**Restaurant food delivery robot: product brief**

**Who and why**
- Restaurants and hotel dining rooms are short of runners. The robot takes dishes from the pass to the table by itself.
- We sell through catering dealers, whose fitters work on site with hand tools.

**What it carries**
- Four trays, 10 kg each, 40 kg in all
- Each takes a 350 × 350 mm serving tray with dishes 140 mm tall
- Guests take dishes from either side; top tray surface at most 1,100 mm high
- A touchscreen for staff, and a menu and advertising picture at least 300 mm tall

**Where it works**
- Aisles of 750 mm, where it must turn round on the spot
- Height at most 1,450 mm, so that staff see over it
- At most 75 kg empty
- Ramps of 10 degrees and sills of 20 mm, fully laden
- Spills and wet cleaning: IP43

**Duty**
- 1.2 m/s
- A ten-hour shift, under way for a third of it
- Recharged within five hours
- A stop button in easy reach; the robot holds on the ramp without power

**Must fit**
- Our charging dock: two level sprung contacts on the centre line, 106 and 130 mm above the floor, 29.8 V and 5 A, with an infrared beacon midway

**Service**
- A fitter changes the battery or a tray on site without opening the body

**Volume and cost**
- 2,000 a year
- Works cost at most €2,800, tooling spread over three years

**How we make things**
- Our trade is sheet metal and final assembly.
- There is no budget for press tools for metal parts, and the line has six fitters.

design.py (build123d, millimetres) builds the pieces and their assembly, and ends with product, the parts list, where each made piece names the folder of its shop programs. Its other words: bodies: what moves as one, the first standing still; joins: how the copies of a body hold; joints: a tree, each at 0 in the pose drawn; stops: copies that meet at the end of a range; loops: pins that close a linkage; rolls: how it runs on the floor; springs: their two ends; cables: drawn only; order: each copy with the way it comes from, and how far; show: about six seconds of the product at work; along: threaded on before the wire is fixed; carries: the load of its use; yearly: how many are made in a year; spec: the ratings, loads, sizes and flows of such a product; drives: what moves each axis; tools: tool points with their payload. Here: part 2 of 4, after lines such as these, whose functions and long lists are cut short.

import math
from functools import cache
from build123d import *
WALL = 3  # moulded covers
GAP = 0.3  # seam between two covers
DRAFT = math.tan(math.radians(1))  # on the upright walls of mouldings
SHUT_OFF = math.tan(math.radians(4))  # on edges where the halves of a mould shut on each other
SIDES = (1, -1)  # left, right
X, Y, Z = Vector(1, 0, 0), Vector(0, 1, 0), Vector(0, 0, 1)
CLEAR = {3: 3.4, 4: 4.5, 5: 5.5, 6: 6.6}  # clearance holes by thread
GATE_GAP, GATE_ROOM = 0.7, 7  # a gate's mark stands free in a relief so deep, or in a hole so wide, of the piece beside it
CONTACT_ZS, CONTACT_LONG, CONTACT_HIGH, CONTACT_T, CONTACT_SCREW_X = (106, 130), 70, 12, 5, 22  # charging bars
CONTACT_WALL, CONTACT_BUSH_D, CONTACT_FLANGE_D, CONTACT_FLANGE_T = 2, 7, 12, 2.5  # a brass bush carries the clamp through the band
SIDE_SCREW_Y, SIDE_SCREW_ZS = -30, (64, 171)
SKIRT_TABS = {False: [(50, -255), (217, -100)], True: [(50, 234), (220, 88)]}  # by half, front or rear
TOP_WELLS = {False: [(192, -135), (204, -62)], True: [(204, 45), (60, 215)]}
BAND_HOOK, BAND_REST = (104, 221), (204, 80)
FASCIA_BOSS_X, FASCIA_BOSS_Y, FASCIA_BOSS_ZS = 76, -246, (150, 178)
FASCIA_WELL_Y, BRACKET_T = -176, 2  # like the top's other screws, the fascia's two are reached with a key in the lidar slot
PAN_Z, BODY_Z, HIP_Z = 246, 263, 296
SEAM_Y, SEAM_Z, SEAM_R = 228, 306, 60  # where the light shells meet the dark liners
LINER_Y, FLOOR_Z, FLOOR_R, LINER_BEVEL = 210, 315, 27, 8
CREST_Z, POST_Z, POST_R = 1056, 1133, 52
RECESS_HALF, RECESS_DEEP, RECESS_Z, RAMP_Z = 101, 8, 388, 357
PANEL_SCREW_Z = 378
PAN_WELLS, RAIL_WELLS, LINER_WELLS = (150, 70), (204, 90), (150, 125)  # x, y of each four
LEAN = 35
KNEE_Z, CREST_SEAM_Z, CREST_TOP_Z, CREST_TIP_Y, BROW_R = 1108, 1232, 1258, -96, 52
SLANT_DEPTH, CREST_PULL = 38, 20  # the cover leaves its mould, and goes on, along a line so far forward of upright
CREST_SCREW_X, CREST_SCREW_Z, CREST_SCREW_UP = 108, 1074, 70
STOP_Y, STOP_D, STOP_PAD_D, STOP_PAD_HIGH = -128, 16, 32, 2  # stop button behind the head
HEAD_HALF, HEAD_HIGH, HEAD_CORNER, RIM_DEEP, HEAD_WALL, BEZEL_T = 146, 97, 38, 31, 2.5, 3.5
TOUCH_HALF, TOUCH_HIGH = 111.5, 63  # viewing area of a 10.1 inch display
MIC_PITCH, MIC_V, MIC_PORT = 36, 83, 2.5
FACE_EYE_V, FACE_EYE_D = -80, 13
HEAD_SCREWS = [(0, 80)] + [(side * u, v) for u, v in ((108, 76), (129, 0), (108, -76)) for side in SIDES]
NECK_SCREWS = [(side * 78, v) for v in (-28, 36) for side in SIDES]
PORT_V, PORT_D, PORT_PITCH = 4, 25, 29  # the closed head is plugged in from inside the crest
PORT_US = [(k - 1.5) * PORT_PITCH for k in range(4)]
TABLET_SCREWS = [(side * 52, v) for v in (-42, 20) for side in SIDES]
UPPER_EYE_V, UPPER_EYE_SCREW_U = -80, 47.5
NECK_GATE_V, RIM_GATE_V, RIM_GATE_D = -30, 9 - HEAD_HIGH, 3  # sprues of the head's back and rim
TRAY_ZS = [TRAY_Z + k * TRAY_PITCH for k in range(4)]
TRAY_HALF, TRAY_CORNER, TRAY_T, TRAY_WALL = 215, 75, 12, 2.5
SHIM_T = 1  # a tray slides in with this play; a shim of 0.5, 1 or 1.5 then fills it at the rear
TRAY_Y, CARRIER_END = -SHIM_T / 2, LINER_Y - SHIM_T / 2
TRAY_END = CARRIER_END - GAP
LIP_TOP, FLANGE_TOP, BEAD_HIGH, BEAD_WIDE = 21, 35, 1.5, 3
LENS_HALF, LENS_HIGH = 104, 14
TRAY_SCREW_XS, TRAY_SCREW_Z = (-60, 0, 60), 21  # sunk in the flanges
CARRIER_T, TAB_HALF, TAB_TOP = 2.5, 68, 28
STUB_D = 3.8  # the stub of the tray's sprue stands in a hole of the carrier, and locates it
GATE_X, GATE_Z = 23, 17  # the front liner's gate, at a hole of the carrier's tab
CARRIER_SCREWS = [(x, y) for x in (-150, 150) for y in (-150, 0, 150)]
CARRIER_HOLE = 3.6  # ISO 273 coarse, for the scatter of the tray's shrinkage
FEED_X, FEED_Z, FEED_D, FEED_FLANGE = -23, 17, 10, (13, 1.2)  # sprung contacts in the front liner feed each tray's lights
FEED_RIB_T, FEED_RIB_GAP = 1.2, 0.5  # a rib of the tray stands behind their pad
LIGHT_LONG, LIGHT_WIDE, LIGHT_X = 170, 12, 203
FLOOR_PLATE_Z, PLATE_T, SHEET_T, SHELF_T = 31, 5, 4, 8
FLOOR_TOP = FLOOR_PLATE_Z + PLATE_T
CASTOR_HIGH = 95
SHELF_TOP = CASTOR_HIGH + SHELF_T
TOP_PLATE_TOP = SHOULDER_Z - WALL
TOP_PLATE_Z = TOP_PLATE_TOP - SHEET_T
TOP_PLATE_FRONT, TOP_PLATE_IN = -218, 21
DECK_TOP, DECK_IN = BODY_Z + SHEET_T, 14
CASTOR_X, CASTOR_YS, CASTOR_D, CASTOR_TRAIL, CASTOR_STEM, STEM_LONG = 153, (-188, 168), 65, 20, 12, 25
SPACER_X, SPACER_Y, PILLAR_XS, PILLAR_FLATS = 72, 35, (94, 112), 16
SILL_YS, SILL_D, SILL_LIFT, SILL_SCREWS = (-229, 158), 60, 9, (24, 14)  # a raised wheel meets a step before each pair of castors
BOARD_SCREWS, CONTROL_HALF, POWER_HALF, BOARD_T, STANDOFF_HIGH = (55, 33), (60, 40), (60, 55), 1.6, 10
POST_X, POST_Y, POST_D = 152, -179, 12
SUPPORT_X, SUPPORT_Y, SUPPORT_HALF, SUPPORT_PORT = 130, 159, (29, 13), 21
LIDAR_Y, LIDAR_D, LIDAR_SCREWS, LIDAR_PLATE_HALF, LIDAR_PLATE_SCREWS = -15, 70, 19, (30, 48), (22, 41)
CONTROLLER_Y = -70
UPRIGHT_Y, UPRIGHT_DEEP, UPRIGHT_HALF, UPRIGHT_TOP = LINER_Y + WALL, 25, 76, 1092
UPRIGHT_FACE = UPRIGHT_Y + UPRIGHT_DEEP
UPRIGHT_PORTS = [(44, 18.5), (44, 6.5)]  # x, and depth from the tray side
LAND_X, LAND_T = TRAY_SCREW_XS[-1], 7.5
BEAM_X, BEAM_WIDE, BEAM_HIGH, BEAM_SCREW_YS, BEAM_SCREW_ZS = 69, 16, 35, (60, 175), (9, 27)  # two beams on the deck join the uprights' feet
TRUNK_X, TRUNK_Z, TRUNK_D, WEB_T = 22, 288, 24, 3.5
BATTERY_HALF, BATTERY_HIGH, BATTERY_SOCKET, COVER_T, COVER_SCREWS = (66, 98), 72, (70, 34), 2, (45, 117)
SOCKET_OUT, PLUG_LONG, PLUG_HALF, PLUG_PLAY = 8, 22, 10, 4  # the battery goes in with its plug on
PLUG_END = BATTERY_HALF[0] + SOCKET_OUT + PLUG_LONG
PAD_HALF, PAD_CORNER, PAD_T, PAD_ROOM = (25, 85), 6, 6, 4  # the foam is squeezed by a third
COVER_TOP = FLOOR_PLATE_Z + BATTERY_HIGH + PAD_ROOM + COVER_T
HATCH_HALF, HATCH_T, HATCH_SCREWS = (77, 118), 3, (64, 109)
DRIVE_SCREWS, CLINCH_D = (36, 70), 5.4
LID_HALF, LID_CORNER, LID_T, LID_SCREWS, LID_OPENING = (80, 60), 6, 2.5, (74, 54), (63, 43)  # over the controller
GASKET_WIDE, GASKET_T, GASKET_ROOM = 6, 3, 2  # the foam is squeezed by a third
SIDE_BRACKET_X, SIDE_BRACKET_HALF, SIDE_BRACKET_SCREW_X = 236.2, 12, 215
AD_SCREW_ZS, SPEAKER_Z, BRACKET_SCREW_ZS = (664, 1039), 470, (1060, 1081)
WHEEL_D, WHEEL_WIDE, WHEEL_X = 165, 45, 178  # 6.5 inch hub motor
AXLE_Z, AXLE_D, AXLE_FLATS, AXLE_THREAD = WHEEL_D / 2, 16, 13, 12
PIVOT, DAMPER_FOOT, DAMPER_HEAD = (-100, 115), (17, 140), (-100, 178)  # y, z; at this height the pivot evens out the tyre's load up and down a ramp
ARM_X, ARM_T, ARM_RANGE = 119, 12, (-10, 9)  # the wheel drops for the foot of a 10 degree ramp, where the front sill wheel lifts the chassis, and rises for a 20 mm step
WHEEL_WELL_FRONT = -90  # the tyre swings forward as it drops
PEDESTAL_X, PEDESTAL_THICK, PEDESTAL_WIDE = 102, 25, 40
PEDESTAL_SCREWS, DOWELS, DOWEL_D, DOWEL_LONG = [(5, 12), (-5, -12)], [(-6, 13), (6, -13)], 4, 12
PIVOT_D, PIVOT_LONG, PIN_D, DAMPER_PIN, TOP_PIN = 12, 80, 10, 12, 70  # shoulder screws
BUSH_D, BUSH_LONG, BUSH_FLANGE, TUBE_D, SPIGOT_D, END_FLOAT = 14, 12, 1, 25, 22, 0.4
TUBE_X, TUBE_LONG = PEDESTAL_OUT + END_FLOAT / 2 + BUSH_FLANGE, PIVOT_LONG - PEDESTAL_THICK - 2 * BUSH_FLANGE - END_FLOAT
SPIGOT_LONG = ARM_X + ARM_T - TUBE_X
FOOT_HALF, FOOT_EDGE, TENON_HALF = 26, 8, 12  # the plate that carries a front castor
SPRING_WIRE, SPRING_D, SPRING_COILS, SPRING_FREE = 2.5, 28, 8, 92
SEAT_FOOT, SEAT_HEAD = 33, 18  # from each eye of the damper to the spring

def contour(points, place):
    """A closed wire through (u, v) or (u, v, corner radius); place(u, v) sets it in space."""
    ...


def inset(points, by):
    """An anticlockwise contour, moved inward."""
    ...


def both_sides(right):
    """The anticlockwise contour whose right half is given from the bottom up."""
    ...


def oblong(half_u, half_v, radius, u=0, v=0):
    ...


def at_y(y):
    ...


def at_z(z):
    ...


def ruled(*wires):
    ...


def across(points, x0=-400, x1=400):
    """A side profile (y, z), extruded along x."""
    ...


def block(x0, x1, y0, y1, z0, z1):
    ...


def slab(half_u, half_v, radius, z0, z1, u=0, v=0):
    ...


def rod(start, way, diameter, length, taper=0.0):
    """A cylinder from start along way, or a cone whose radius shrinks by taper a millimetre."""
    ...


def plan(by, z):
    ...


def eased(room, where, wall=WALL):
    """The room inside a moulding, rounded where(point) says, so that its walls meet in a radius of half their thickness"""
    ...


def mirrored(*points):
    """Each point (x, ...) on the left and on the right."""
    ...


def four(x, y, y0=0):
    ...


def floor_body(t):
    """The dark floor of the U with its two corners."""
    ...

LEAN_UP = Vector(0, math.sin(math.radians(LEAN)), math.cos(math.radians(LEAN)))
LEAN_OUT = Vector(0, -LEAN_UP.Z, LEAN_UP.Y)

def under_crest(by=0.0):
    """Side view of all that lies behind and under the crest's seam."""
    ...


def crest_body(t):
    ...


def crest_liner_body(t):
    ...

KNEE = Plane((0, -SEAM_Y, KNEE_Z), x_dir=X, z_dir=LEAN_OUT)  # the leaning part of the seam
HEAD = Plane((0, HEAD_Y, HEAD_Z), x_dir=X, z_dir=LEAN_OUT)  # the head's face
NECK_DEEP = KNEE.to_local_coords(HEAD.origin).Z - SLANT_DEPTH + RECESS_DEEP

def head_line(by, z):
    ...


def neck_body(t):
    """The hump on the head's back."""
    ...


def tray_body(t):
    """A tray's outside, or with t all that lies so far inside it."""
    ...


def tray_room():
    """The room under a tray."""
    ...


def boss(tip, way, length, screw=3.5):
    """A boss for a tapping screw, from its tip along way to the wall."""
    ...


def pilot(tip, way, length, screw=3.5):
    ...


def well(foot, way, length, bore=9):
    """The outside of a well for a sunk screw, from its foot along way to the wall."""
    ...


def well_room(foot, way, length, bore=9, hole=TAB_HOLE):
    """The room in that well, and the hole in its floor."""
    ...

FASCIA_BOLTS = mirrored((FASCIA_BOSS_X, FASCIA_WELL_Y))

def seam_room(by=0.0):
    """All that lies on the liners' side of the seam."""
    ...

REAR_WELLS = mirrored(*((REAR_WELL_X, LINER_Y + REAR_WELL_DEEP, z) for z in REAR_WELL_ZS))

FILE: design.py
LID_Z = FLOOR_Z - LID_T
LEDGE_Z = LID_Z - GASKET_ROOM
LID_BOSSES = four(*LID_SCREWS, CONTROLLER_Y)


def lid_recess(by, top=FLOOR_Z + 1):
    """The room for the service lid and its gasket, grown by so much."""
    return ruled(*(contour(inset(oblong(*LID_HALF, LID_CORNER, v=CONTROLLER_Y), -GAP - by - (z - LEDGE_Z) * DRAFT), at_z(z)) for z in (LEDGE_Z - by, top)))


def make_floor_liner():
    wells = [(x, y, DECK_TOP) for x, y in four(*LINER_WELLS)]
    with BuildPart() as liner:
        add(floor_body(0))
        add(floor_body(WALL - GAP), mode=Mode.SUBTRACT)
        add(seam_room(GAP), mode=Mode.INTERSECT)
        add([well(foot, Z, FLOOR_Z - DECK_TOP - 1) for foot in wells])
        add([well_room(foot, Z, 50) for foot in wells], mode=Mode.SUBTRACT)
        add(lid_recess(WALL - GAP, FLOOR_Z - 1))
        add([lid_recess(0), slab(*LID_OPENING, 3, LEDGE_Z - 5, FLOOR_Z, v=CONTROLLER_Y)], mode=Mode.SUBTRACT)
        add([boss((x, y, z), way, length, 2.9) for x, y in LID_BOSSES for z, way, length in ((LID_Z, -Z, 3), (LID_Z - 10, Z, 6))])
        add([pilot((x, y, LID_Z), -Z, 8.5, 2.9) for x, y in LID_BOSSES], mode=Mode.SUBTRACT)
        add(block(-300, 300, -300, 300, 0, FLOOR_Z + FLOOR_R - 0.2), mode=Mode.INTERSECT)
    return liner.part


def on_crest(u, v, depth=0.0):
    """A point of the head's face, moved back to that depth under the floor of the crest's recess."""
    return HEAD.from_local_coords((u, v, -NECK_DEEP - depth))


STOP_AT = Vector(0, STOP_Y, CREST_TOP_Z - RECESS_DEEP + STOP_PAD_HIGH)
STOP_GRIP = STOP_PAD_HIGH + WALL + BRACKET_T  # its nut clamps the cover to the head bracket
CREST_SCREWS = [(Vector(side * CREST_SCREW_X, -LINER_Y, CREST_SCREW_Z), Y) for side in SIDES]
CREST_SCREWS += [(KNEE.from_local_coords((side * CREST_SCREW_X, CREST_SCREW_UP, LINER_Y - SEAM_Y)), -LEAN_OUT) for side in SIDES]


def make_crest_cover(drilled=True):
    under = across(under_crest())
    with BuildPart() as cover:
        add(crest_body(0))
        add([eased(crest_body(WALL), lambda at: at.Z > CREST_Z and not under.is_inside(at)), under, block(-300, 300, -300, 0, 900, CREST_Z + GAP)], mode=Mode.SUBTRACT)
        add(rod(STOP_AT, -Z, STOP_PAD_D, STOP_PAD_HIGH + 1.2, -1))
        if drilled:
            add([rod(on_crest(u, v, -2), -LEAN_OUT, 4, 8) for u, v in NECK_SCREWS] + [rod(on_crest(0, NECK_GATE_V, -2), -LEAN_OUT, GATE_ROOM, 8)], mode=Mode.SUBTRACT)
            add([rod(on_crest(u, PORT_V, -2), -LEAN_OUT, PORT_D, 8) for u in PORT_US] + [rod(STOP_AT + Z * 2, -Z, STOP_D + 0.5, 10)], mode=Mode.SUBTRACT)
    return cover.part


def make_crest_liner(drilled=True):
    under = across(under_crest(GAP))
    with BuildPart() as liner:
        add(crest_liner_body(0))
        add([eased(crest_liner_body(WALL), lambda at: at.Z > CREST_Z and under.is_inside(at)), block(-300, 300, -300, 0, 900, CREST_Z + GAP)], mode=Mode.SUBTRACT)
        add(under, mode=Mode.INTERSECT)
        if drilled:
            add([rod(at + out, -out, CLEAR[4], 6) for at, out in CREST_SCREWS], mode=Mode.SUBTRACT)
    return liner.part


# ---------------------------------------------------------------- head, drawn with its face on z = 0

HEAD_WELL_Z = -16  # where the back's wells meet the bezel's bosses
TABLET_Z, PORT_HIGH = 11 - NECK_DEEP, 8


def make_bezel():
    with BuildPart() as bezel:
        add(ruled(head_line(1.2, -BEZEL_T), head_line(1.3, -1), head_line(2.3, 0)))
        add(ruled(head_line(3.8, -BEZEL_T), head_line(3.8, -BEZEL_T - 2)) - ruled(head_line(5.3, 0), head_line(5.3, -10)))  # lip inside the rim
        window = [contour(oblong(TOUCH_HALF + by, TOUCH_HIGH + by, 1 + by / 2), at_z(z)) for by, z in ((0, -BEZEL_T - 1), (0, 0.7 - BEZEL_T), (5, 1))]
        add(ruled(*window), mode=Mode.SUBTRACT)
        add([boss((u, v, HEAD_WELL_Z), Z, -HEAD_WELL_Z - 2, 2.9) for u, v in HEAD_SCREWS])
        add([pilot((u, v, HEAD_WELL_Z), Z, -HEAD_WELL_Z - BEZEL_T, 2.9) for u, v in HEAD_SCREWS], mode=Mode.SUBTRACT)
        with Locations((0, MIC_V)), GridLocations(MIC_PITCH, 0, 4, 1):
            Hole(MIC_PORT / 2)
        with Locations((0, FACE_EYE_V)):
            Hole(FACE_EYE_D / 2 + 0.2)
    return bezel.part


def rim_body(t):
    return ruled(head_line(4.5 + t, t - RIM_DEEP), head_line(t, -BEZEL_T - 3), head_line(t - 0.2 if t else 0.8, t - BEZEL_T))


def make_head_rim():
    with BuildPart() as rim:
        add(rim_body(0))
        add([rim_body(HEAD_WALL + 0.3), ruled(head_line(10.5, -RIM_DEEP - 1), head_line(10.5, -RIM_DEEP + 5))], mode=Mode.SUBTRACT)
    return rim.part


def port_window(v):
    """One slot over the four plugs of the head."""
    return oblong(PORT_US[-1] + PORT_D / 2, PORT_D / 2, PORT_D / 2 - 0.5, v=v)


def make_head_back():
    wells = [(u, v, HEAD_WELL_Z) for u, v in HEAD_SCREWS]
    with BuildPart() as back:
        add(ruled(head_line(7.5, -RIM_DEEP - HEAD_WALL), head_line(6.5, -RIM_DEEP)))
        add(neck_body(0))
        fillet(back.faces().filter_by(Plane.XY).sort_by(Axis.Z)[1].inner_wires()[0].edges(), HEAD_WALL / 2)  # the hump's root
        add(eased(neck_body(HEAD_WALL), lambda at: at.Z < -RIM_DEEP, HEAD_WALL), mode=Mode.SUBTRACT)
        add([well(foot, -Z, RIM_DEEP + HEAD_WELL_Z + 1, 6.5) for foot in wells])
        add([well_room(foot, -Z, 20, 6.5, 3.4) for foot in wells], mode=Mode.SUBTRACT)
        add([boss((u, v, 12 - NECK_DEEP), -Z, 11) for u, v in NECK_SCREWS])
        add([pilot((u, v, 13 - NECK_DEEP), -Z, 14) for u, v in NECK_SCREWS], mode=Mode.SUBTRACT)
        add([boss((u, v, TABLET_Z), -Z, 10, 2.9) for u, v in TABLET_SCREWS])
        add([pilot((u, v, TABLET_Z), -Z, 9, 2.9) for u, v in TABLET_SCREWS], mode=Mode.SUBTRACT)
        add(Solid.extrude(Face(contour(port_window(PORT_V), at_z(-NECK_DEEP - 1))), Z * 6), mode=Mode.SUBTRACT)
        add(slab(7.5, 4.5, 2, -RIM_DEEP - 5, -RIM_DEEP, v=UPPER_EYE_V), mode=Mode.SUBTRACT)  # passes a USB-C plug of 12.35 x 6.5
        add(rod((0, RIM_GATE_V, -RIM_DEEP), -Z, RIM_GATE_D + 0.8, GATE_GAP, 0.2), mode=Mode.SUBTRACT)  # clears the rim's gate
        with Locations((0, UPPER_EYE_V, -RIM_DEEP)):  # the upper camera's screws
            with GridLocations(2 * UPPER_EYE_SCREW_U, 0, 2, 1):
                Hole(CLEAR[4] / 2, 5)
    return back.part


# ---------------------------------------------------------------- trays, drawn with the underside on z = 0


def lens_outline(by):
    return inset(both_sides([(LENS_HALF + 0.5, -6), (LENS_HALF, 6.5, 5), (LENS_HALF - 38, LENS_HIGH, 120)]), by)


def tab_notches(by, deep):
    half, top = TAB_HALF + 0.5, TAB_TOP + 0.5
    notch = inset(both_sides([(half + (top + 5) * SHUT_OFF, -5), (half, top, 6)]), by)
    return [Solid.extrude(Face(contour(notch, at_y(way * (CARRIER_END - 4)))), Y * way * deep) for way in SIDES]


def feed_rib():
    """In the front flange; it backs the pad against the push of the sprung contacts."""
    low, deep, edge = FEED_Z - FEED_D / 2, 8, FEED_PAD_DEEP + FEED_RIB_GAP - CARRIER_END
    section = oblong(FEED_RIB_T / 2, deep / 2, 0, FEED_X, edge + deep / 2)
    return ruled(*(contour(inset(section, (low - z) * DRAFT * 0.55), at_z(z)) for z in (low, FLANGE_TOP))) & tray_body(TRAY_WALL / 2)


def make_tray(drilled=True):
    with BuildPart() as tray:
        add(tray_body(0))
        add(tray_room(), mode=Mode.SUBTRACT)
        rib = lambda x, y, long, wide: ruled(*(contour(oblong(long + k, wide + k, 0, x, y), at_z(z)) for k, z in ((0, CARRIER_T), (0.15, TRAY_T - 1))))
        add([rib(x, 0, 0.6, 175) for x in (-150, -75, 0, 75, 150)] + [rib(0, y, 175, 0.6) for y in (-150, -75, 0, 75, 150)])
        add(feed_rib())
        add([boss((x, y, CARRIER_T), Z, TRAY_T - CARRIER_T - 1, 2.9) for x, y in CARRIER_SCREWS] + [rod((0, 0, 0), Z, STUB_D, TRAY_T - 1, -DRAFT)])
        add([pilot((x, y, CARRIER_T), Z, TRAY_T - CARRIER_T - 1.8, 2.9) for x, y in CARRIER_SCREWS], mode=Mode.SUBTRACT)
        add([across(lens_outline(-0.2), side * (TRAY_HALF - 4), side * (TRAY_HALF + 4)) for side in SIDES], mode=Mode.SUBTRACT)
        add(tab_notches(0, 8), mode=Mode.SUBTRACT)
        if drilled:
            add([rod((x, way * (CARRIER_END - 20), TRAY_SCREW_Z), Y * way, 10.5, 18) for x in TRAY_SCREW_XS for way in SIDES], mode=Mode.SUBTRACT)
    return tray.part


def make_tray_lens():
    """Drawn upright, its face on x = 0; a flange behind the tray's wall stands on the carrier."""
    with BuildPart() as lens:
        add(across(lens_outline(0), -TRAY_WALL, 0) & block(-9, 9, -200, 200, 0, 30))
        add(across(lens_outline(-2), -TRAY_WALL - 1.5, -TRAY_WALL) & block(-9, 9, -200, 200, CARRIER_T + 0.1, 30))
    return lens.part


# ---------------------------------------------------------------- chassis and frame


def flat(points):
    return Face(contour(points, at_z(0)))


def drill_plate(clear, tapped):
    """Bores the plate that is being built: both map a thread to its places."""
    for sizes, diameter in ((clear, CLEAR.get), (tapped, float)):
        for size, places in sizes.items():
            with Locations(*places):
                Hole(diameter(size) / 2)


SPACERS = [place for y in CASTOR_YS for place in four(SPACER_X, SPACER_Y, y)]
PILLARS = mirrored((PILLAR_XS[0], CASTOR_YS[0] + SPACER_Y), (PILLAR_XS[1], CASTOR_YS[1] - SPACER_Y))
POSTS = mirrored((POST_X, POST_Y))
SUPPORT_SCREWS = mirrored(*((SUPPORT_X + way * SUPPORT_PORT, SUPPORT_Y) for way in SIDES))
PEDESTALS = mirrored((PEDESTAL_X, PIVOT[0]))
PEDESTAL_BOLTS, PEDESTAL_DOWELS = [[(x + u, y + v) for x, y in PEDESTALS for u, v in pattern] for pattern in (PEDESTAL_SCREWS, DOWELS)]
BEAM_BOLTS = [place for y in BEAM_SCREW_YS for place in four(BEAM_X, y)]
SIDE_BOLTS = mirrored((SIDE_BRACKET_SCREW_X, SIDE_SCREW_Y))
SKIRT_BOLTS = mirrored(*SKIRT_TABS[False], *SKIRT_TABS[True])
TOP_BOLTS = mirrored(*TOP_WELLS[False], *TOP_WELLS[True])
LIDAR_BOLTS = four(*LIDAR_PLATE_SCREWS, LIDAR_Y)
UPRIGHT_BOLTS = [place for x, deep in UPRIGHT_PORTS for place in four(x, UPRIGHT_Y + deep)]
SILL_OFFSETS = CASTOR_YS[0] - SILL_YS[0], SILL_YS[1] - CASTOR_YS[1]

FLOOR_HOLES = {6: SPACERS + PEDESTAL_BOLTS, 4: SIDE_BOLTS}, {4: SKIRT_BOLTS + four(*COVER_SCREWS) + four(*HATCH_SCREWS)}
SHELF_HOLES = [({6: four(SPACER_X, SPACER_Y) + mirrored((x, -SPACER_Y))}, {5: four(*SILL_SCREWS, y), 3: four(*BOARD_SCREWS)}) for x, y in zip(PILLAR_XS, SILL_OFFSETS)]  # front, rear
TOP_HOLES = {6: PILLARS + POSTS + SUPPORT_SCREWS + PEDESTAL_BOLTS, 4: SIDE_BOLTS}, {4: TOP_BOLTS + FASCIA_BOLTS + LIDAR_BOLTS + mirrored(BAND_HOOK)}
DECK_HOLES = {6: POSTS + SUPPORT_SCREWS + UPRIGHT_BOLTS + BEAM_BOLTS}, {4: four(*PAN_WELLS) + four(*RAIL_WELLS) + four(*LINER_WELLS), 3: four(*BOARD_SCREWS, CONTROLLER_Y)}
DOWEL_SLIP, DOWEL_PRESS, DOWEL_DEEP = DOWEL_D + 0.03, DOWEL_D - 0.02, 10  # reamed
DOWEL_HOLES, DOWEL_SLOTS = PEDESTAL_DOWELS[::2], PEDESTAL_DOWELS[1::2]  # one dowel places a pedestal; the other, in a slot toward the first, only turns it
DOWEL_SLOT, DOWEL_LINE = (5, 4.05), (Vector(DOWELS[0]) - Vector(DOWELS[1])).normalized()  # long, wide


def make_floor_plate():
    """Battery, drive wheels and sill wheels all come out downward through it."""
    inner, outer, brake, axle_end = WHEEL_X - 28, WHEEL_X + 28, ARM_X + ARM_T - 4, ARM_X - 24
    wheel_well = [(outer, WHEEL_WELL_FRONT, 8), (outer, 92, 8), (inner, 92, 8), (inner, 52, 8), (brake, 52, 6), (brake, 20, 6), (axle_end, 20, 10), (axle_end, -20, 10), (brake, -20, 6), (brake, -52, 6), (inner, -52, 8), (inner, WHEEL_WELL_FRONT, 8)]
    (half_x, half_y), socket_y, notch = (half + 1 for half in BATTERY_HALF), BATTERY_SOCKET[0], PLUG_HALF + PLUG_PLAY
    bay = oblong(half_x, half_y, 8)
    bay[3:3] = [(-half_x, socket_y + notch, 3), (-PLUG_END - PLUG_PLAY, socket_y + notch, 4), (-PLUG_END - PLUG_PLAY, socket_y - notch, 4), (-half_x, socket_y - notch, 3)]
    with BuildPart() as plate:
        with BuildSketch():
            add(Face(plan(12, 0)))
            for side in SIDES:
                add(flat([(side * x, y, r) for x, y, r in wheel_well[::side]]), mode=Mode.SUBTRACT)
                for y, way in ((CASTOR_YS[0] + 14, -1), (CASTOR_YS[1], 1)):  # room for each castor to swivel; the front ones swing back with their arms
                    add(flat(oblong(130, 130, 64, side * (CASTOR_X + 66), y + way * 66)), mode=Mode.SUBTRACT)
            add([flat(bay), flat(oblong(33, 50, 6, v=SILL_YS[0] - 14)), flat(oblong(33, 34, 6, v=SILL_YS[1]))], mode=Mode.SUBTRACT)
        extrude(amount=PLATE_T)
        drill_plate(*FLOOR_HOLES)
        with Locations(*DOWEL_HOLES):
            Hole(DOWEL_SLIP / 2)
        with BuildSketch(), Locations(*DOWEL_SLOTS):
            SlotOverall(*DOWEL_SLOT, rotation=X.get_angle(DOWEL_LINE))
        extrude(amount=PLATE_T, mode=Mode.SUBTRACT)
    return plate.part


SHELF_EDGE = SPACER_Y + 12


def make_castor_plate():
    """It carries the rear castors, whose axes lie on y = 0, a sill wheel and the power board; +y points out of the base."""
    outline = [(PILLAR_XS[1] + 16, -SHELF_EDGE, 20), (CASTOR_X + 24, -26, 20), (CASTOR_X + 24, 24, 20), (SPACER_X + 12, SHELF_EDGE, 20)]
    with BuildPart() as plate:
        with BuildSketch():
            add(flat(both_sides(outline)))
            with Locations(*mirrored((CASTOR_X, 0))):
                Circle(CASTOR_STEM / 2 + 0.5, mode=Mode.SUBTRACT)
        extrude(amount=SHELF_T)
        drill_plate(*SHELF_HOLES[1])
    return plate.part


def make_sill_plate():
    """It carries the front sill wheel and the computer; +y points out of the base."""
    outline = [(PILLAR_XS[0] + 12, -SHELF_EDGE, 10), (PILLAR_XS[0] + 12, -20, 10), (SPACER_X + 12, SHELF_EDGE, 10), (46, SHELF_EDGE, 10), (34, SHELF_EDGE + 19, 8)]
    with BuildPart() as plate:
        with BuildSketch():
            add(flat(both_sides(outline)))
            RectangleRounded(84, 36, 10, mode=Mode.SUBTRACT)
        extrude(amount=SHELF_T)
        drill_plate(*SHELF_HOLES[0])
    return plate.part


def duct_slots():
    return [flat(oblong(14, 9, 5, side * SUPPORT_X, SUPPORT_Y)) for side in SIDES]


def make_top_plate():
    with BuildPart() as plate:
        with BuildSketch():
            add(Face(plan(TOP_PLATE_IN, 0)))
            add(flat(oblong(300, 50, 0, v=TOP_PLATE_FRONT - 50)), mode=Mode.SUBTRACT)
            add(duct_slots() + [flat(oblong(60, 32, 16, v=y)) for y in (-130, 85)], mode=Mode.SUBTRACT)  # hand holes over the plugs
            with Locations((0, LIDAR_Y)):
                Circle(LIDAR_D / 2 + 1.5, mode=Mode.SUBTRACT)
        extrude(amount=SHEET_T)
        drill_plate(*TOP_HOLES)
    return plate.part


def make_lidar_plate():
    """It hangs under the top plate, so the lidar comes out downward while the body stays on."""
    with BuildPart() as plate:
        with BuildSketch():
            RectangleRounded(2 * LIDAR_PLATE_HALF[0], 2 * LIDAR_PLATE_HALF[1], 6)
            Circle(10, mode=Mode.SUBTRACT)
        extrude(amount=BRACKET_T)
        drill_plate({3: four(LIDAR_SCREWS, LIDAR_SCREWS), 4: four(*LIDAR_PLATE_SCREWS)}, {})
    return plate.part


def make_deck():
    with BuildPart() as deck:
        with BuildSketch():
            add(Face(plan(DECK_IN, 0)))
            add(duct_slots() + [flat(oblong(52, 75, 20, v=85))], mode=Mode.SUBTRACT)
        extrude(amount=SHEET_T)
        drill_plate(*DECK_HOLES)
    return deck.part


SPACER_LONG, PILLAR_LONG, POST_LONG = CASTOR_HIGH - FLOOR_TOP, TOP_PLATE_Z - SHELF_TOP, BODY_Z - TOP_PLATE_TOP
TAP_DEEP, BORE_DEEP, EDGE_BREAK, CORNER_BEVEL = 15, 20, 0.5, math.tan(math.radians(30))


def make_pillar(across_flats, length, hexagonal=True):
    """A pillar, tapped M6 at both ends."""
    tip = 2.5 / math.tan(math.radians(59))
    rim = [(across_flats / 2, 0), (across_flats, across_flats / 2 * CORNER_BEVEL)] if hexagonal else [(across_flats / 2 - EDGE_BREAK, 0), (across_flats / 2, EDGE_BREAK)]
    low = [(0, BORE_DEEP + tip), (2.5, BORE_DEEP), (2.5, TAP_DEEP), (3, TAP_DEEP), (3, 0), *rim]
    with BuildPart() as pillar:
        with BuildSketch(Plane.XZ):
            Polygon(*low, *((r, length - z) for r, z in reversed(low)), align=None)
        revolve()
        if hexagonal:
            add(hexagon(across_flats, 0, length), mode=Mode.INTERSECT)
    return pillar.part


def tapped_hole(at, way):
    """A blind M6 thread and the core hole under it."""
    return rod(at, way, 6, TAP_DEEP) + rod(at, way, 5, BORE_DEEP)


def make_deck_beam():
    """It lies along y. Screwed to the deck and end-on to both uprights, it keeps the tower from swaying fore and aft."""
    with BuildPart() as beam:
        Box(BEAM_WIDE, 2 * UPRIGHT_Y, BEAM_HIGH, align=(Align.CENTER, Align.CENTER, Align.MIN))
        add([tapped_hole((0, way * y, 0), Z) for y in BEAM_SCREW_YS for way in SIDES], mode=Mode.SUBTRACT)
        add([tapped_hole((0, way * UPRIGHT_Y, z), Y * -way) for z in BEAM_SCREW_ZS for way in SIDES], mode=Mode.SUBTRACT)
    return beam.part


def support_section():
    with BuildSketch() as section:
        RectangleRounded(2 * SUPPORT_HALF[0], 2 * SUPPORT_HALF[1], 3)
        add(flat(both_sides([(SUPPORT_HALF[0] - 3, 3 - SUPPORT_HALF[1], 1), (SUPPORT_HALF[0] - 3, -5.5, 1), (SUPPORT_PORT - 5.5, -5.5, 5), (SUPPORT_PORT - 5.5, 5.5, 5), (SUPPORT_HALF[0] - 3, 5.5, 1), (SUPPORT_HALF[0] - 3, SUPPORT_HALF[1] - 3, 1)])), mode=Mode.SUBTRACT)
        with Locations(*mirrored((SUPPORT_PORT, 0))):
            Circle(2.5, mode=Mode.SUBTRACT)
    return section.sketch


def make_rear_support():
    """A hollow profile: the trunk cables cross the lidar slot inside it."""
    with BuildPart() as support:
        extrude(support_section(), POST_LONG)
        add([rod((x, 0, z), way, 6, TAP_DEEP) for x in (-SUPPORT_PORT, SUPPORT_PORT) for z, way in ((0, Z), (POST_LONG, -Z))], mode=Mode.SUBTRACT)
    return support.part


def upright_section():
    """Two boxes on a web, with thick lands for screws and a channel for cables; y = 0 is the tray side."""
    port, deep = UPRIGHT_PORTS[0][0], UPRIGHT_DEEP
    right = [(UPRIGHT_HALF, 0, 1), (UPRIGHT_HALF, deep, 1), (port - 5.5, deep, 5), (port - 5.5, WEB_T, 2), (8, WEB_T, 1), (6, LAND_T, 1)]
    lower = [(port + 5.5, WEB_T, 0.8), (LAND_X - 8, WEB_T, 0.8), (LAND_X - 6, LAND_T, 1), (LAND_X + 6, LAND_T, 1), (LAND_X + 8, WEB_T, 0.8), (UPRIGHT_HALF - 3, WEB_T, 0.8)]
    void = lower + [(x, deep - y, r) for x, y, r in reversed(lower)]
    with BuildSketch() as section:
        add(flat(both_sides(right)))
        add([flat(void), flat([(-x, y, r) for x, y, r in reversed(void)])], mode=Mode.SUBTRACT)
        with Locations(*mirrored(*UPRIGHT_PORTS)):
            Circle(2.5, mode=Mode.SUBTRACT)
    return section.sketch

def upright_holes(rear):
    """(x, height above the floor, from the outer face?, diameter, tapped?)"""
    holes = [(x, z + TRAY_SCREW_Z, False, 5, True) for z in TRAY_ZS for x in TRAY_SCREW_XS]
    holes += [(side * BEAM_X, DECK_TOP + z, outer, CLEAR[6], False) for side in SIDES for z in BEAM_SCREW_ZS for outer in (False, True)]
    if rear:
        return holes + [(x, z, False, 14, False) for x, _, z in REAR_WELLS]
    holes += [(x, z, False, d, False) for x, z, d in mirrored((TRUNK_X, TRUNK_Z, TRUNK_D)) + [(-FEED_X, z + FEED_Z, FEED_D + 6) for z in TRAY_ZS]]
    holes += [(x, z, True, 4, True) for x, z in mirrored(*((LAND_X, z) for z in (PANEL_SCREW_Z, SPEAKER_Z, *AD_SCREW_ZS)))]
    return holes + [(x, z, True, 5, True) for x, z in mirrored(*((LAND_X, z) for z in BRACKET_SCREW_ZS))]


def make_upright(rear):
    with BuildPart() as upright:
        extrude(upright_section(), UPRIGHT_TOP - DECK_TOP)
        add([rod((x, y, 0), Z, 6, TAP_DEEP) for x, y in mirrored(*UPRIGHT_PORTS)], mode=Mode.SUBTRACT)
        add([rod((x, UPRIGHT_DEEP * outer, z - DECK_TOP), -Y if outer else Y, d, LAND_T + 1) for x, z, outer, d, _ in upright_holes(rear)], mode=Mode.SUBTRACT)
    return upright.part


def bent(line, thickness, radius):
    """The section of a strip that lies to the left of a line of corners."""
    points = [Vector(p) for p in line]
    ways = [(b - a).normalized() for a, b in zip(points, points[1:])]
    near, far = [], []
    for point, a, b in zip(points, ways[:1] + ways, ways + ways[-1:]):
        turn = a.cross(b).Z
        other = point + Vector(-a.Y - b.Y, a.X + b.X) * (thickness / (1 + a.dot(b)))
        near.append((point.X, point.Y, (radius + thickness * (turn > 0)) * (abs(turn) > 0.01)))
        far.append((other.X, other.Y, (radius + thickness * (turn < 0)) * (abs(turn) > 0.01)))
    return near + far[::-1]


PEDESTAL_HIGH = TOP_PLATE_Z - FLOOR_TOP
PEDESTAL_PINS = [(PIVOT[1] - FLOOR_TOP, PIVOT_D), (DAMPER_HEAD[1] - FLOOR_TOP, PIN_D)]  # height, reamed bore


def make_pedestal():
    """It stands between floor plate and top plate, and holds an arm's pivot and its damper's upper pin; two dowels set the wheel's toe."""
    with BuildPart() as pedestal:
        Box(PEDESTAL_THICK, PEDESTAL_WIDE, PEDESTAL_HIGH, align=(Align.CENTER, Align.CENTER, Align.MIN))
        for z, bore in PEDESTAL_PINS:
            with Locations(Plane.YZ.offset(PEDESTAL_THICK / 2)), Locations((0, z)):
                CounterSinkHole(bore / 2, bore / 2 + EDGE_BREAK, counter_sink_angle=90)
        add([tapped_hole((x, y, z), way) for x, y in PEDESTAL_SCREWS for z, way in ((0, Z), (PEDESTAL_HIGH, -Z))], mode=Mode.SUBTRACT)
        add([rod((x, y, 0), Z, DOWEL_PRESS, DOWEL_DEEP) for x, y in DOWELS], mode=Mode.SUBTRACT)
    return pedestal.part


ARM_AXLE, ARM_EYE, ARM_NOSE = [(y - PIVOT[0], z - PIVOT[1]) for y, z in ((0, AXLE_Z), DAMPER_FOOT, (CASTOR_YS[0], SHELF_TOP))]


def axle_section(play):
    with BuildSketch() as section:
        Circle((AXLE_D + play) / 2)
        Rectangle(AXLE_FLATS + play, 2 * AXLE_D, mode=Mode.INTERSECT)
    return section.sketch


def make_swing_arm():
    """Drawn flat about its pivot. The axle's flats bear in a slot that opens downward, so the robot's weight keeps it home."""
    (u, v), (eye_u, eye_v), (nose_u, nose_v) = ARM_AXLE, ARM_EYE, ARM_NOSE
    tenon = [(nose_u + way * TENON_HALF, nose_v - down) for way, down in ((-1, 0), (-1, SHELF_T), (1, SHELF_T), (1, 0))]
    nose = [(nose_u - FOOT_HALF + 6, nose_v + 16, 6), (nose_u - FOOT_HALF + 6, nose_v), *tenon, (nose_u + FOOT_HALF + 8, nose_v, 10), (-20, -23, 40)]
    horn = [(eye_u + 15, v + 10, 30), (eye_u + 15, eye_v + 15, 14), (eye_u - 15, eye_v + 15, 14), (eye_u - 18, v + 22, 12)]
    outline = nose + [(14, -23, 40), (u - 30, v - 19, 20), (u + 21, v - 19, 8)] + horn + [(u - 34, v + 22, 30), (14, 23, 30), (-40, 23, 40)]
    with BuildPart() as arm:
        with BuildSketch():
            add(flat(outline))
            Circle(SPIGOT_D / 2 + 0.1, mode=Mode.SUBTRACT)
            add((axle_section(0.3) + flat(oblong(AXLE_FLATS / 2 + 0.15, 20, 0, v=-20))).moved(Pos(u, v)), mode=Mode.SUBTRACT)
        extrude(amount=ARM_T)
        drill_plate({}, {8: [ARM_EYE]})
    return arm.part


def make_pivot_tube():
    """Its spigot goes through the arm from outside, and its shoulder sets it square for welding."""
    bore, spigot, body, edge = BUSH_D / 2, SPIGOT_D / 2, TUBE_D / 2, EDGE_BREAK
    with BuildPart() as tube:
        with BuildSketch(Plane.XZ):
            Polygon((bore, edge), (bore + edge, 0), (spigot - edge, 0), (spigot, edge), (spigot, SPIGOT_LONG), (body, SPIGOT_LONG), (body, TUBE_LONG - edge), (body - edge, TUBE_LONG), (bore + edge, TUBE_LONG), (bore, TUBE_LONG - edge), align=None)
        revolve()
    return tube.part


def make_castor_foot():
    """It is welded under the arm's nose, located by the tenon; the castor's axis is its origin, and +x points outward."""
    slot_x = ARM_X + ARM_T / 2 - CASTOR_X
    heel = slot_x - ARM_T / 2 - FOOT_EDGE
    with BuildPart() as foot:
        with BuildSketch():
            add(flat([(heel, -FOOT_HALF, 4), (22, -FOOT_HALF, 20), (22, FOOT_HALF, 20), (heel, FOOT_HALF, 4)]))
            Circle(CASTOR_STEM / 2 + 0.5, mode=Mode.SUBTRACT)
            with Locations((slot_x, 0)):
                Rectangle(ARM_T + 0.5, 2 * TENON_HALF + 0.25, mode=Mode.SUBTRACT)
        extrude(amount=SHELF_T)
    return foot.part


def damper_length(swing):
    foot = Vector(ARM_EYE).rotate(Axis.Z, swing) + Vector(PIVOT)
    return (foot - Vector(DAMPER_HEAD)).length


DAMPER_LONG = damper_length(0)
DAMPER_RANGE = [damper_length(swing) - DAMPER_LONG for swing in ARM_RANGE[::-1]]
SPRING_LONG = DAMPER_LONG - SEAT_FOOT - SEAT_HEAD


def make_spring():
    with BuildPart() as spring:
        with BuildSketch():
            Circle(SPRING_D / 2)
            Circle(SPRING_D / 2 - SPRING_WIRE, mode=Mode.SUBTRACT)
        extrude(amount=SPRING_LONG)
    return spring.part


COVER_HIGH, COVER_LEG, COVER_FOOT, COVER_HALF, COVER_LIP, COVER_LIP_HALF = COVER_TOP - FLOOR_TOP, BATTERY_HALF[1] + 1, 26, 58, 22, 80


def make_battery_cover():
    """A hat over the battery, with a lip down each side; the servo drive stands on it."""
    under, side_x = COVER_HIGH - COVER_T, BATTERY_HALF[0] + 1
    hat = [(-COVER_LEG - COVER_FOOT, 0), (-COVER_LEG, 0), (-COVER_LEG, under), (COVER_LEG, under), (COVER_LEG, 0), (COVER_LEG + COVER_FOOT, 0)]
    lips = [(-side_x, under - COVER_LIP), (-side_x, under), (side_x, under), (side_x, under - COVER_LIP)]
    with BuildPart() as cover:
        add(across(bent(hat, COVER_T, COVER_T), -COVER_HALF, COVER_HALF))
        extrude(Face(contour(bent(lips, COVER_T, COVER_T), at_y(0))), COVER_LIP_HALF, both=True)
        drill_plate({4: four(*COVER_SCREWS)}, {})
        with Locations(*four(*DRIVE_SCREWS)):
            Hole(CLINCH_D / 2)
    return cover.part


def make_battery_pad():
    with BuildPart() as pad:
        with BuildSketch():
            RectangleRounded(2 * PAD_HALF[0], 2 * PAD_HALF[1], PAD_CORNER)
        extrude(amount=PAD_T)
    return pad.part


def make_battery_hatch():
    with BuildPart() as hatch:
        with BuildSketch():
            RectangleRounded(2 * HATCH_HALF[0], 2 * HATCH_HALF[1], 8)
            add(flat(oblong(PLUG_LONG + 10, PLUG_HALF + 10, 8, PLUG_LONG - PLUG_END, BATTERY_SOCKET[0])))  # under the plug
        extrude(amount=HATCH_T)
        drill_plate({4: four(*HATCH_SCREWS)}, {})
    return hatch.part


def make_service_lid():
    with BuildPart() as lid:
        with BuildSketch():
            RectangleRounded(2 * LID_HALF[0], 2 * LID_HALF[1], LID_CORNER)
        extrude(amount=LID_T)
        drill_plate({3: four(*LID_SCREWS)}, {})
    return lid.part


GASKET_INSIDE = oblong(*LID_OPENING, 3)
GASKET_OUTSIDE = inset(GASKET_INSIDE, -GASKET_WIDE)


def make_lid_gasket():
    """It keeps spills on the body's floor off the controller; the lid's screws lie outside it."""
    with BuildPart() as gasket:
        with BuildSketch():
            add(flat(GASKET_OUTSIDE))
            add(flat(GASKET_INSIDE), mode=Mode.SUBTRACT)
        extrude(amount=GASKET_T)
    return gasket.part


SIDE_BRACKET_T, SIDE_BRACKET_FOOT, SIDE_BRACKET_HIGH = 4, 29, TOP_PLATE_Z - FLOOR_TOP


def make_side_bracket():
    """A channel between floor plate and top plate, outside the wheel; the side screws go into it."""
    with BuildPart() as bracket:
        line = [(-SIDE_BRACKET_FOOT, 0), (0, 0), (0, SIDE_BRACKET_HIGH), (-SIDE_BRACKET_FOOT, SIDE_BRACKET_HIGH)]
        extrude(Face(contour(bent(line, SIDE_BRACKET_T, SIDE_BRACKET_T), at_y(0))), SIDE_BRACKET_HALF, both=True)
        add([rod((1, 0, z - FLOOR_TOP), -X, 4, 6) for z in SIDE_SCREW_ZS], mode=Mode.SUBTRACT)
        drill_plate({}, {4: [(SIDE_BRACKET_SCREW_X - SIDE_BRACKET_X, 0)]})
    return bracket.part


FASCIA_BRACKET_HALF = 9
FASCIA_BRACKET_ARM, FASCIA_BRACKET_LEG = FASCIA_WELL_Y + 12 - FASCIA_BOSS_Y, TOP_PLATE_TOP + BRACKET_T - FASCIA_BOSS_ZS[0] + 7


def make_fascia_bracket():
    """An angle, drawn about its outer corner."""
    with BuildPart() as bracket:
        add(across(bent([(FASCIA_BRACKET_ARM, 0), (0, 0), (0, -FASCIA_BRACKET_LEG)], BRACKET_T, BRACKET_T), -FASCIA_BRACKET_HALF, FASCIA_BRACKET_HALF))
        add([rod((0, -1, z - TOP_PLATE_TOP - BRACKET_T), Y, 4, 4) for z in FASCIA_BOSS_ZS], mode=Mode.SUBTRACT)
        drill_plate({4: [(0, FASCIA_WELL_Y - FASCIA_BOSS_Y)]}, {})
    return bracket.part


NECK_SEAT = SLANT_DEPTH - RECESS_DEEP - WALL - BRACKET_T  # the head bracket's back, outside the leaning seam
HEAD_BRACKET_HALF, HEAD_BRACKET_Z, HEAD_BRACKET_END = 115, 1051, -110
HEAD_BRACKET_KNEE = (SEAM_Y - UPRIGHT_FACE - NECK_SEAT * LEAN_OUT.Y) / LEAN_UP.Y  # how far up the lean it bends
PORT_UP = KNEE.to_local_coords(HEAD.origin).Y + PORT_V


def head_bracket_line():
    """Side view of its back: up the upright, along the lean, across the brow's curve, and level under the stop button."""
    knee, level = KNEE.from_local_coords((0, HEAD_BRACKET_KNEE, NECK_SEAT)), STOP_AT.Z - STOP_GRIP
    brow = knee + LEAN_UP * ((level - knee.Z) / LEAN_UP.Z)
    run = (BROW_R - RECESS_DEEP - WALL) * math.tan(math.radians(90 - LEAN) / 2)
    return [(-UPRIGHT_FACE, HEAD_BRACKET_Z), *((p.Y, p.Z) for p in (knee, brow - LEAN_UP * run, brow + Y * run)), (HEAD_BRACKET_END, level)]


def make_head_bracket():
    with BuildPart() as bracket:
        add(across(bent(head_bracket_line(), BRACKET_T, BRACKET_T), -HEAD_BRACKET_HALF, HEAD_BRACKET_HALF))
        add([rod((x, -UPRIGHT_FACE + 1, z), -Y, CLEAR[5], 4) for x, z in mirrored(*((LAND_X, z) for z in BRACKET_SCREW_ZS))], mode=Mode.SUBTRACT)
        add([rod(on_crest(u, v), -LEAN_OUT, 4, 8) for u, v in NECK_SCREWS], mode=Mode.SUBTRACT)
        add([rod(at, -out, CLEAR[4], 50) for at, out in CREST_SCREWS] + [rod(STOP_AT, -Z, STOP_D + 0.5, 10)], mode=Mode.SUBTRACT)
        add(Solid.extrude(flat(port_window(PORT_UP)), Z * 40).moved(KNEE.location), mode=Mode.SUBTRACT)
    return bracket.part


CARRIER_IN, CARRIER_RELIEF = TRAY_WALL + GAP, (3, 6.5)  # reliefs: wide, deep


def carrier_plate():
    """The flat part of a tray's carrier."""
    with BuildSketch() as plate:
        add(flat(inset(oblong(TRAY_HALF, TRAY_END, TRAY_CORNER), CARRIER_IN)))
        for way in SIDES:
            add(flat(oblong(TAB_HALF, 5, 0, v=way * (CARRIER_END - 2 * CARRIER_T + 5))), mode=Mode.SUBTRACT)
            add([flat(oblong(CARRIER_RELIEF[0] / 2, CARRIER_RELIEF[1], 0, side * (TAB_HALF + CARRIER_RELIEF[0] / 2), way * CARRIER_END)) for side in SIDES], mode=Mode.SUBTRACT)
        with Locations(*CARRIER_SCREWS):
            Circle(CARRIER_HOLE / 2, mode=Mode.SUBTRACT)
    return plate.sketch


def make_tray_carrier():
    with BuildPart() as carrier:
        extrude(carrier_plate(), CARRIER_T)
        tabs = across(bent([(-CARRIER_END, TAB_TOP), (-CARRIER_END, 0), (CARRIER_END, 0), (CARRIER_END, TAB_TOP)], CARRIER_T, CARRIER_T), -TAB_HALF, TAB_HALF)
        add(tabs & Solid.extrude(Face(contour(both_sides([(TAB_HALF, -1), (TAB_HALF, TAB_TOP, 6)]), at_y(-250))), Y * 500))
        add([rod((x, -250, TRAY_SCREW_Z), Y, CLEAR[5], 500) for x in TRAY_SCREW_XS], mode=Mode.SUBTRACT)
        add([rod((FEED_X, -250, FEED_Z), Y, FEED_D + 0.2, 60), rod((GATE_X, -250, GATE_Z), Y, GATE_ROOM, 60)], mode=Mode.SUBTRACT)
        Hole(STUB_D / 2 + GAP)
    return carrier.part


def make_tray_shim():
    """Drawn flat; it drops over a tray's three rear screws."""
    with BuildPart() as shim:
        with BuildSketch():
            add(flat(both_sides([(TAB_HALF, 2 * CARRIER_T, 2), (TAB_HALF, TAB_TOP, 6)])))
            add([flat(oblong(CLEAR[5] / 2, TRAY_SCREW_Z + CLEAR[5] / 2, 2, x)) for x in TRAY_SCREW_XS], mode=Mode.SUBTRACT)
        extrude(amount=SHIM_T)
    return shim.part


def make_contact():
    """A charging bar, drawn flat."""
    with BuildPart() as contact:
        with BuildSketch():
            SlotOverall(CONTACT_LONG, CONTACT_HIGH)
        extrude(amount=CONTACT_T)
        drill_plate({}, {4: mirrored((CONTACT_SCREW_X, 0))})
    return contact.part


def make_contact_bush():
    """Its end bears on the bar, and the lug lies on its flange."""
    bore, shank, flange = CLEAR[4] / 2, CONTACT_BUSH_D / 2, CONTACT_FLANGE_D / 2
    with BuildPart() as bush:
        with BuildSketch(Plane.XZ):
            Polygon((bore, -CONTACT_FLANGE_T), (flange, -CONTACT_FLANGE_T), (flange, 0), (shank, 0), (shank, CONTACT_WALL), (bore, CONTACT_WALL), align=None)
        revolve()
    return bush.part


# ---------------------------------------------------------------- circuit boards, bare

# Sockets: x, y on the board
POWER_PLUGS = {"battery": (-42, -24), "drive": (36, -24), "charge": (-52, 0), "key": (-51, 16), "stop": (53, -12), "body": (53, 12)}
POWER_PLUGS |= {"computer": (38, 33), "left lamp": (20, 33), "rear lamp": (0, 33), "right lamp": (-20, 33)}
POWER_PLUGS |= {"link": (-36, 48), "dock": (-12, 48), "left brake": (48, -48), "right brake": (-48, -48), "enable": (32, -48)}
CONTROL_PLUGS = {"supply": (38, 32), "bus": (-40, 32), "link": (-18, 35), "stop": (-52, 0), "head": (52, 8), "screen": (52, -8)}
CONTROL_PLUGS |= {level: (14 * level - 35, -33) for level in range(len(TRAY_ZS))}
LIGHT_PLUG = (0, 8 - LIGHT_LONG / 2)


def make_board(half):
    """The power board and the controller share the pattern of their four screws."""
    with BuildPart() as board:
        with BuildSketch():
            RectangleRounded(2 * half[0], 2 * half[1], 3)
            with Locations(*four(*BOARD_SCREWS)):
                Circle(1.6, mode=Mode.SUBTRACT)
        extrude(amount=BOARD_T)
    return board.part


def make_light_board():
    with BuildPart() as board:
        with BuildSketch():
            RectangleRounded(LIGHT_WIDE, LIGHT_LONG, 1)
        extrude(amount=BOARD_T)
    return board.part


# ---------------------------------------------------------------- bought units, to their outer sizes


def turned(*profile):
    """A solid of revolution about z through (radius, z) or (radius, z, corner radius)."""
    return Solid.revolve(Face(contour(list(profile), at_y(0))), 360, Axis.Z)


def ring(inner, outer, z0, z1):
    return turned((inner / 2, z0), (outer / 2, z0), (outer / 2, z1), (inner / 2, z1))


def hexagon(flats, z0, z1):
    return Solid.extrude(Face(contour([tuple(Vector(flats / math.sqrt(3), 0).rotate(Axis.Z, 60 * k))[:2] for k in range(6)], at_z(z0))), Z * (z1 - z0))


def unit(adds, cuts=()):
    with BuildPart() as piece:
        add(list(adds))
        if cuts:
            add(list(cuts), mode=Mode.SUBTRACT)
    return piece.part


def make_button_screw(size, length):
    """ISO 7380"""
    head, high, key = {3: (5.7, 1.65, 2), 4: (7.6, 2.2, 2.5), 5: (9.5, 2.75, 3), 6: (10.5, 3.3, 4)}[size]
    shape = turned((0, -length), (0.4 * size, -length), (size / 2, 0.1 * size - length), (size / 2, 0), (head / 2, 0), (head / 2, 0.15 * high), (0.44 * head, 0.45 * high), (0.22 * head, high), (0, high))
    return unit([shape], [hexagon(key, 0.4 * high, high)])


def make_tapping_screw(size, length):
    head, high = 1.89 * size, 0.83 * size
    shape = turned((0, -length), (0.1 * size, -length), (size / 2, 0.8 * size - length), (size / 2, 0), (head / 2, 0), (head / 2, 0.55 * high), (0.33 * head, high), (0, high))
    return unit([shape], [slab(a * size, b * size, 0, 0.45 * high, high) for a, b in ((0.45, 0.1), (0.1, 0.45))])


def make_lock_nut(size):
    """ISO 7040"""
    flats, high, whole = {8: (13, 6.8, 9.2), 10: (16, 8.4, 11.4), 12: (18, 10.8, 14.4)}[size]
    return unit([hexagon(flats, 0, high), turned((0, high), (0.47 * flats, high), (0.4 * flats, whole), (0, whole))], [rod((0, 0, 0), Z, size, whole)])


WASHERS = {4: (4.3, 9, 0.8), 12: (13, 24, 2.5)}  # ISO 7089
STANDOFF_STUD, STANDOFF_BORE, CREST_STANDOFFS, CREST_BORE = 6, 7, (UPRIGHT_DEEP, 40), 10


def make_washer(size):
    bore, outside, thick = WASHERS[size]
    return unit([ring(bore, outside, 0, thick)])


def make_clinch_nut():
    """M4; its shank is pressed into the sheet."""
    return unit([ring(4, 7.9, 0, 2), ring(4, CLINCH_D, -0.9, 0)])


def make_board_standoff():
    return unit([hexagon(5.5, 0, STANDOFF_HIGH), rod((0, 0, 0), -Z, 3, STANDOFF_STUD)], [rod((0, 0, STANDOFF_HIGH), -Z, 3, STANDOFF_BORE)])


def make_crest_standoff(length):
    return unit([hexagon(7, 0, length).rotate(Axis.Z, 30)], [rod((0, 0, 0), Z, 4, CREST_BORE), rod((0, 0, length), -Z, 4, CREST_BORE)])


SHOULDERS = {10: (8, 1.25, 13, 2.8, 16, 7, 5), 12: (10, 1.5, 16, 3.4, 18, 9, 6)}  # ISO 7379: thread, pitch, its length, undercut, head, its height, key


def make_shoulder_screw(d, length):
    """The shoulder, ground f9, ends on z = 0."""
    size, pitch, long, relief, head, high, key = SHOULDERS[d]
    root, shoulder, top = size / 2 - 0.7 * pitch, d / 2 - 0.02, length + high
    shape = turned((0, -long), (root, -long), (size / 2, 0.7 * pitch - long), (size / 2, -relief), (root, -relief), (root, 0), (shoulder - 0.3, 0), (shoulder, 0.3), (shoulder, length), (head / 2, length), (head / 2, top - 0.6), (head / 2 - 0.6, top), (0, top))
    return unit([shape], [hexagon(key, top - 0.6 * high, top)])


def make_dowel():
    return unit([rod((0, 0, 0), Z, DOWEL_D, DOWEL_LONG)])


def make_bush():
    """It is sold oversize, and closes to 12 E10 in a 14 H7 seat; both are drawn nominal"""
    bore, tip = PIVOT_D / 2, BUSH_FLANGE - BUSH_LONG
    return unit([turned((bore, tip), (BUSH_D / 2 - 0.45, tip), (BUSH_D / 2, tip + 0.8), (BUSH_D / 2, 0), (10, 0), (10, BUSH_FLANGE), (bore, BUSH_FLANGE))])


# Hub motor
RIM_D, MAGNET_D, CORE_D, CORE_HALF, HUB_HALF = 135, 118, 116.6, 11, WHEEL_WIDE / 2
AXLE_SEAT = ARM_X + ARM_T - WHEEL_X
HUB_BEARING, HUB_BEARING_ZS = (17, 35, 10), (-HUB_HALF + 1, HUB_HALF - 13)  # 6003


def make_motor_stator():
    """Hollow axle, laminated core with 27 wound teeth, and the encoder's board."""
    end = AXLE_SEAT - ARM_T - 20
    with BuildPart() as stator:
        add(turned((3.5, end), (AXLE_THREAD / 2, end), (AXLE_THREAD / 2, AXLE_SEAT), (12, AXLE_SEAT), (12, -HUB_HALF - 1), (8.5, -HUB_HALF - 1), (8.5, HUB_BEARING_ZS[0] + 10), (11, HUB_BEARING_ZS[0] + 10), (11, -3), (36, -3), (36, -CORE_HALF), (42, -CORE_HALF), (42, CORE_HALF), (36, CORE_HALF), (36, 3), (11, 3), (11, HUB_BEARING_ZS[1]), (8.5, HUB_BEARING_ZS[1]), (8.5, HUB_HALF - 3.5), (0, HUB_HALF - 3.5), (0, -4), (3.5, -4)))
        add(Solid.extrude(axle_section(0).face().moved(Pos(0, 0, AXLE_SEAT)), Z * (0.3 - ARM_T)) - rod((0, 0, 0), -Z, 7, 80))
        with PolarLocations(48, 27):
            Box(14, 8, 2 * CORE_HALF + 7)
        with PolarLocations(CORE_D / 2 - 2, 27):
            Box(3.6, 11, 2 * CORE_HALF)
        add(ring(22, 60, -6.5, -4.9))
    return stator.part


def make_motor_rotor():
    """Rim and both side covers, with 30 magnets."""
    inner, outer = HUB_BEARING_ZS
    with BuildPart() as rotor:
        add(turned((13, -HUB_HALF), (RIM_D / 2, -HUB_HALF), (RIM_D / 2, HUB_HALF), (56, HUB_HALF), (52, HUB_HALF - 1.5), (28, HUB_HALF - 1.5), (24, HUB_HALF), (0, HUB_HALF), (0, outer + 10.5), (15, outer + 10.5), (15, outer + 10), (17.5, outer + 10), (17.5, outer), (22, outer), (24, 17), (MAGNET_D / 2 + 3, 17), (MAGNET_D / 2 + 3, -17), (24, -17), (22, inner + 10), (17.5, inner + 10), (17.5, inner), (13, inner)))
        with PolarLocations(MAGNET_D / 2 + 1.7, 30):
            Box(3.4, 11, 2 * CORE_HALF)
    return rotor.part


BRAKE_D, DISC_Z, DISC_T = 96, -HUB_HALF - 8, 4.5


def make_motor_brake():
    """Coil, springs, armature and counter plate, keyed on the axle beside the wheel; its two cores run in the motor's lead. It is drawn released."""
    rim, face = BRAKE_D / 2, -HUB_HALF - 1
    return unit([turned((12, AXLE_SEAT + 1), (rim, AXLE_SEAT + 1, 1), (rim, face, 1), (21, face), (21, DISC_Z + DISC_T + 0.2), (rim - 3, DISC_Z + DISC_T + 0.2), (rim - 3, DISC_Z - 0.2), (12, DISC_Z - 0.2))])


def make_brake_disc():
    """Lined on both faces, and splined to the wheel's inner cover."""
    return unit([turned((13, DISC_Z), (BRAKE_D / 2 - 5, DISC_Z), (BRAKE_D / 2 - 5, DISC_Z + DISC_T), (19, DISC_Z + DISC_T), (19, -HUB_HALF), (13, -HUB_HALF))])


def make_motor_tyre():
    grooves = [ring(WHEEL_D - 3, WHEEL_D + 2, z - 1, z + 1) for z in (-6, 6)]
    return unit([turned((RIM_D / 2, -HUB_HALF), (WHEEL_D / 2, -HUB_HALF, 11), (WHEEL_D / 2, HUB_HALF, 11), (RIM_D / 2, HUB_HALF))], grooves)


def make_bearing_ring(outer):
    bore, outside, wide = HUB_BEARING
    return unit([ring(23, outside, 0, wide) if outer else ring(bore, 22.8, 0, wide)])


# Damper: the upper eye lies on the x axis, and the rod points down.
PISTON_Z, PISTON_HIGH, SEAT_D = -45, 8, SPRING_D + 3
EYE_WIDE = DAMPER_PIN - 0.2


def make_damper_body():
    span, spigot = TOP_PIN - PEDESTAL_THICK - END_FLOAT, SPRING_D / 2 - SPRING_WIRE - 0.5
    bore = rod((0, 0, PISTON_Z - DAMPER_RANGE[0]), -Z, 16, PISTON_HIGH + DAMPER_RANGE[1] - DAMPER_RANGE[0])
    barrel = turned((0, 0), (0, -68), (9, -68), (10, -67), (10, -SEAT_HEAD - 5), (spigot, -SEAT_HEAD - 4), (spigot, -SEAT_HEAD), (SEAT_D / 2, -SEAT_HEAD), (SEAT_D / 2, 3 - SEAT_HEAD), (7, 6 - SEAT_HEAD), (7, 0))
    return unit([barrel, rod(-X * span / 2, X, 16, span)], [bore, rod((0, 0, PISTON_Z), -Z, 8.1, 40), rod(-X * 30, X, PIN_D + 0.06, 60)])


def make_damper_rod():
    seat, eye = SEAT_FOOT - DAMPER_LONG - 3, Vector(0, 0, -DAMPER_LONG)
    stem = turned((0, PISTON_Z), (0, -DAMPER_LONG), (5.5, -DAMPER_LONG), (5.5, seat), (4, seat), (4, PISTON_Z - PISTON_HIGH), (7.95, PISTON_Z - PISTON_HIGH), (7.95, PISTON_Z))
    return unit([stem, rod(eye - X * EYE_WIDE / 2, X, 19, EYE_WIDE)], [rod(eye - X * 30, X, PIN_D + 0.06, 60)])


def make_spring_seat():
    seat = SEAT_FOOT - DAMPER_LONG
    return unit([ring(8.1, SEAT_D, seat - 3, seat)], [block(0, 30, -4.05, 4.05, seat - 4, seat + 1)])


# Castors: z = 0 is the face that seats under the castor plate.
CASTOR_AXLE = Vector(0, CASTOR_TRAIL, CASTOR_D / 2 - CASTOR_HIGH)
SILL_AXLE = Vector(0, 0, SILL_LIFT + SILL_D / 2 - CASTOR_HIGH)


def make_castor_stem():
    return unit([rod((0, 0, 0), Z, CASTOR_STEM, STEM_LONG), hexagon(30, -5, 0), turned((0, -5), (0, -32), (5, -32), (5, -13), (22, -13), (22, -5, 3))])


def make_castor_fork():
    y, z = CASTOR_AXLE.Y, CASTOR_AXLE.Z
    blade = across([(-16, -20), (-16, -40, 12), (y - 6, z - 14, 10), (y + 16, z - 10, 10), (y + 14, -34, 14), (20, -20)], -10, 10)
    return unit([blade, turned((0, -13), (0, -23), (19, -23), (22, -19), (22, -13))], [rod((0, 0, -13), -Z, 10.1, 19.5), rod(CASTOR_AXLE - X * 20, X, 10.1, 40)])
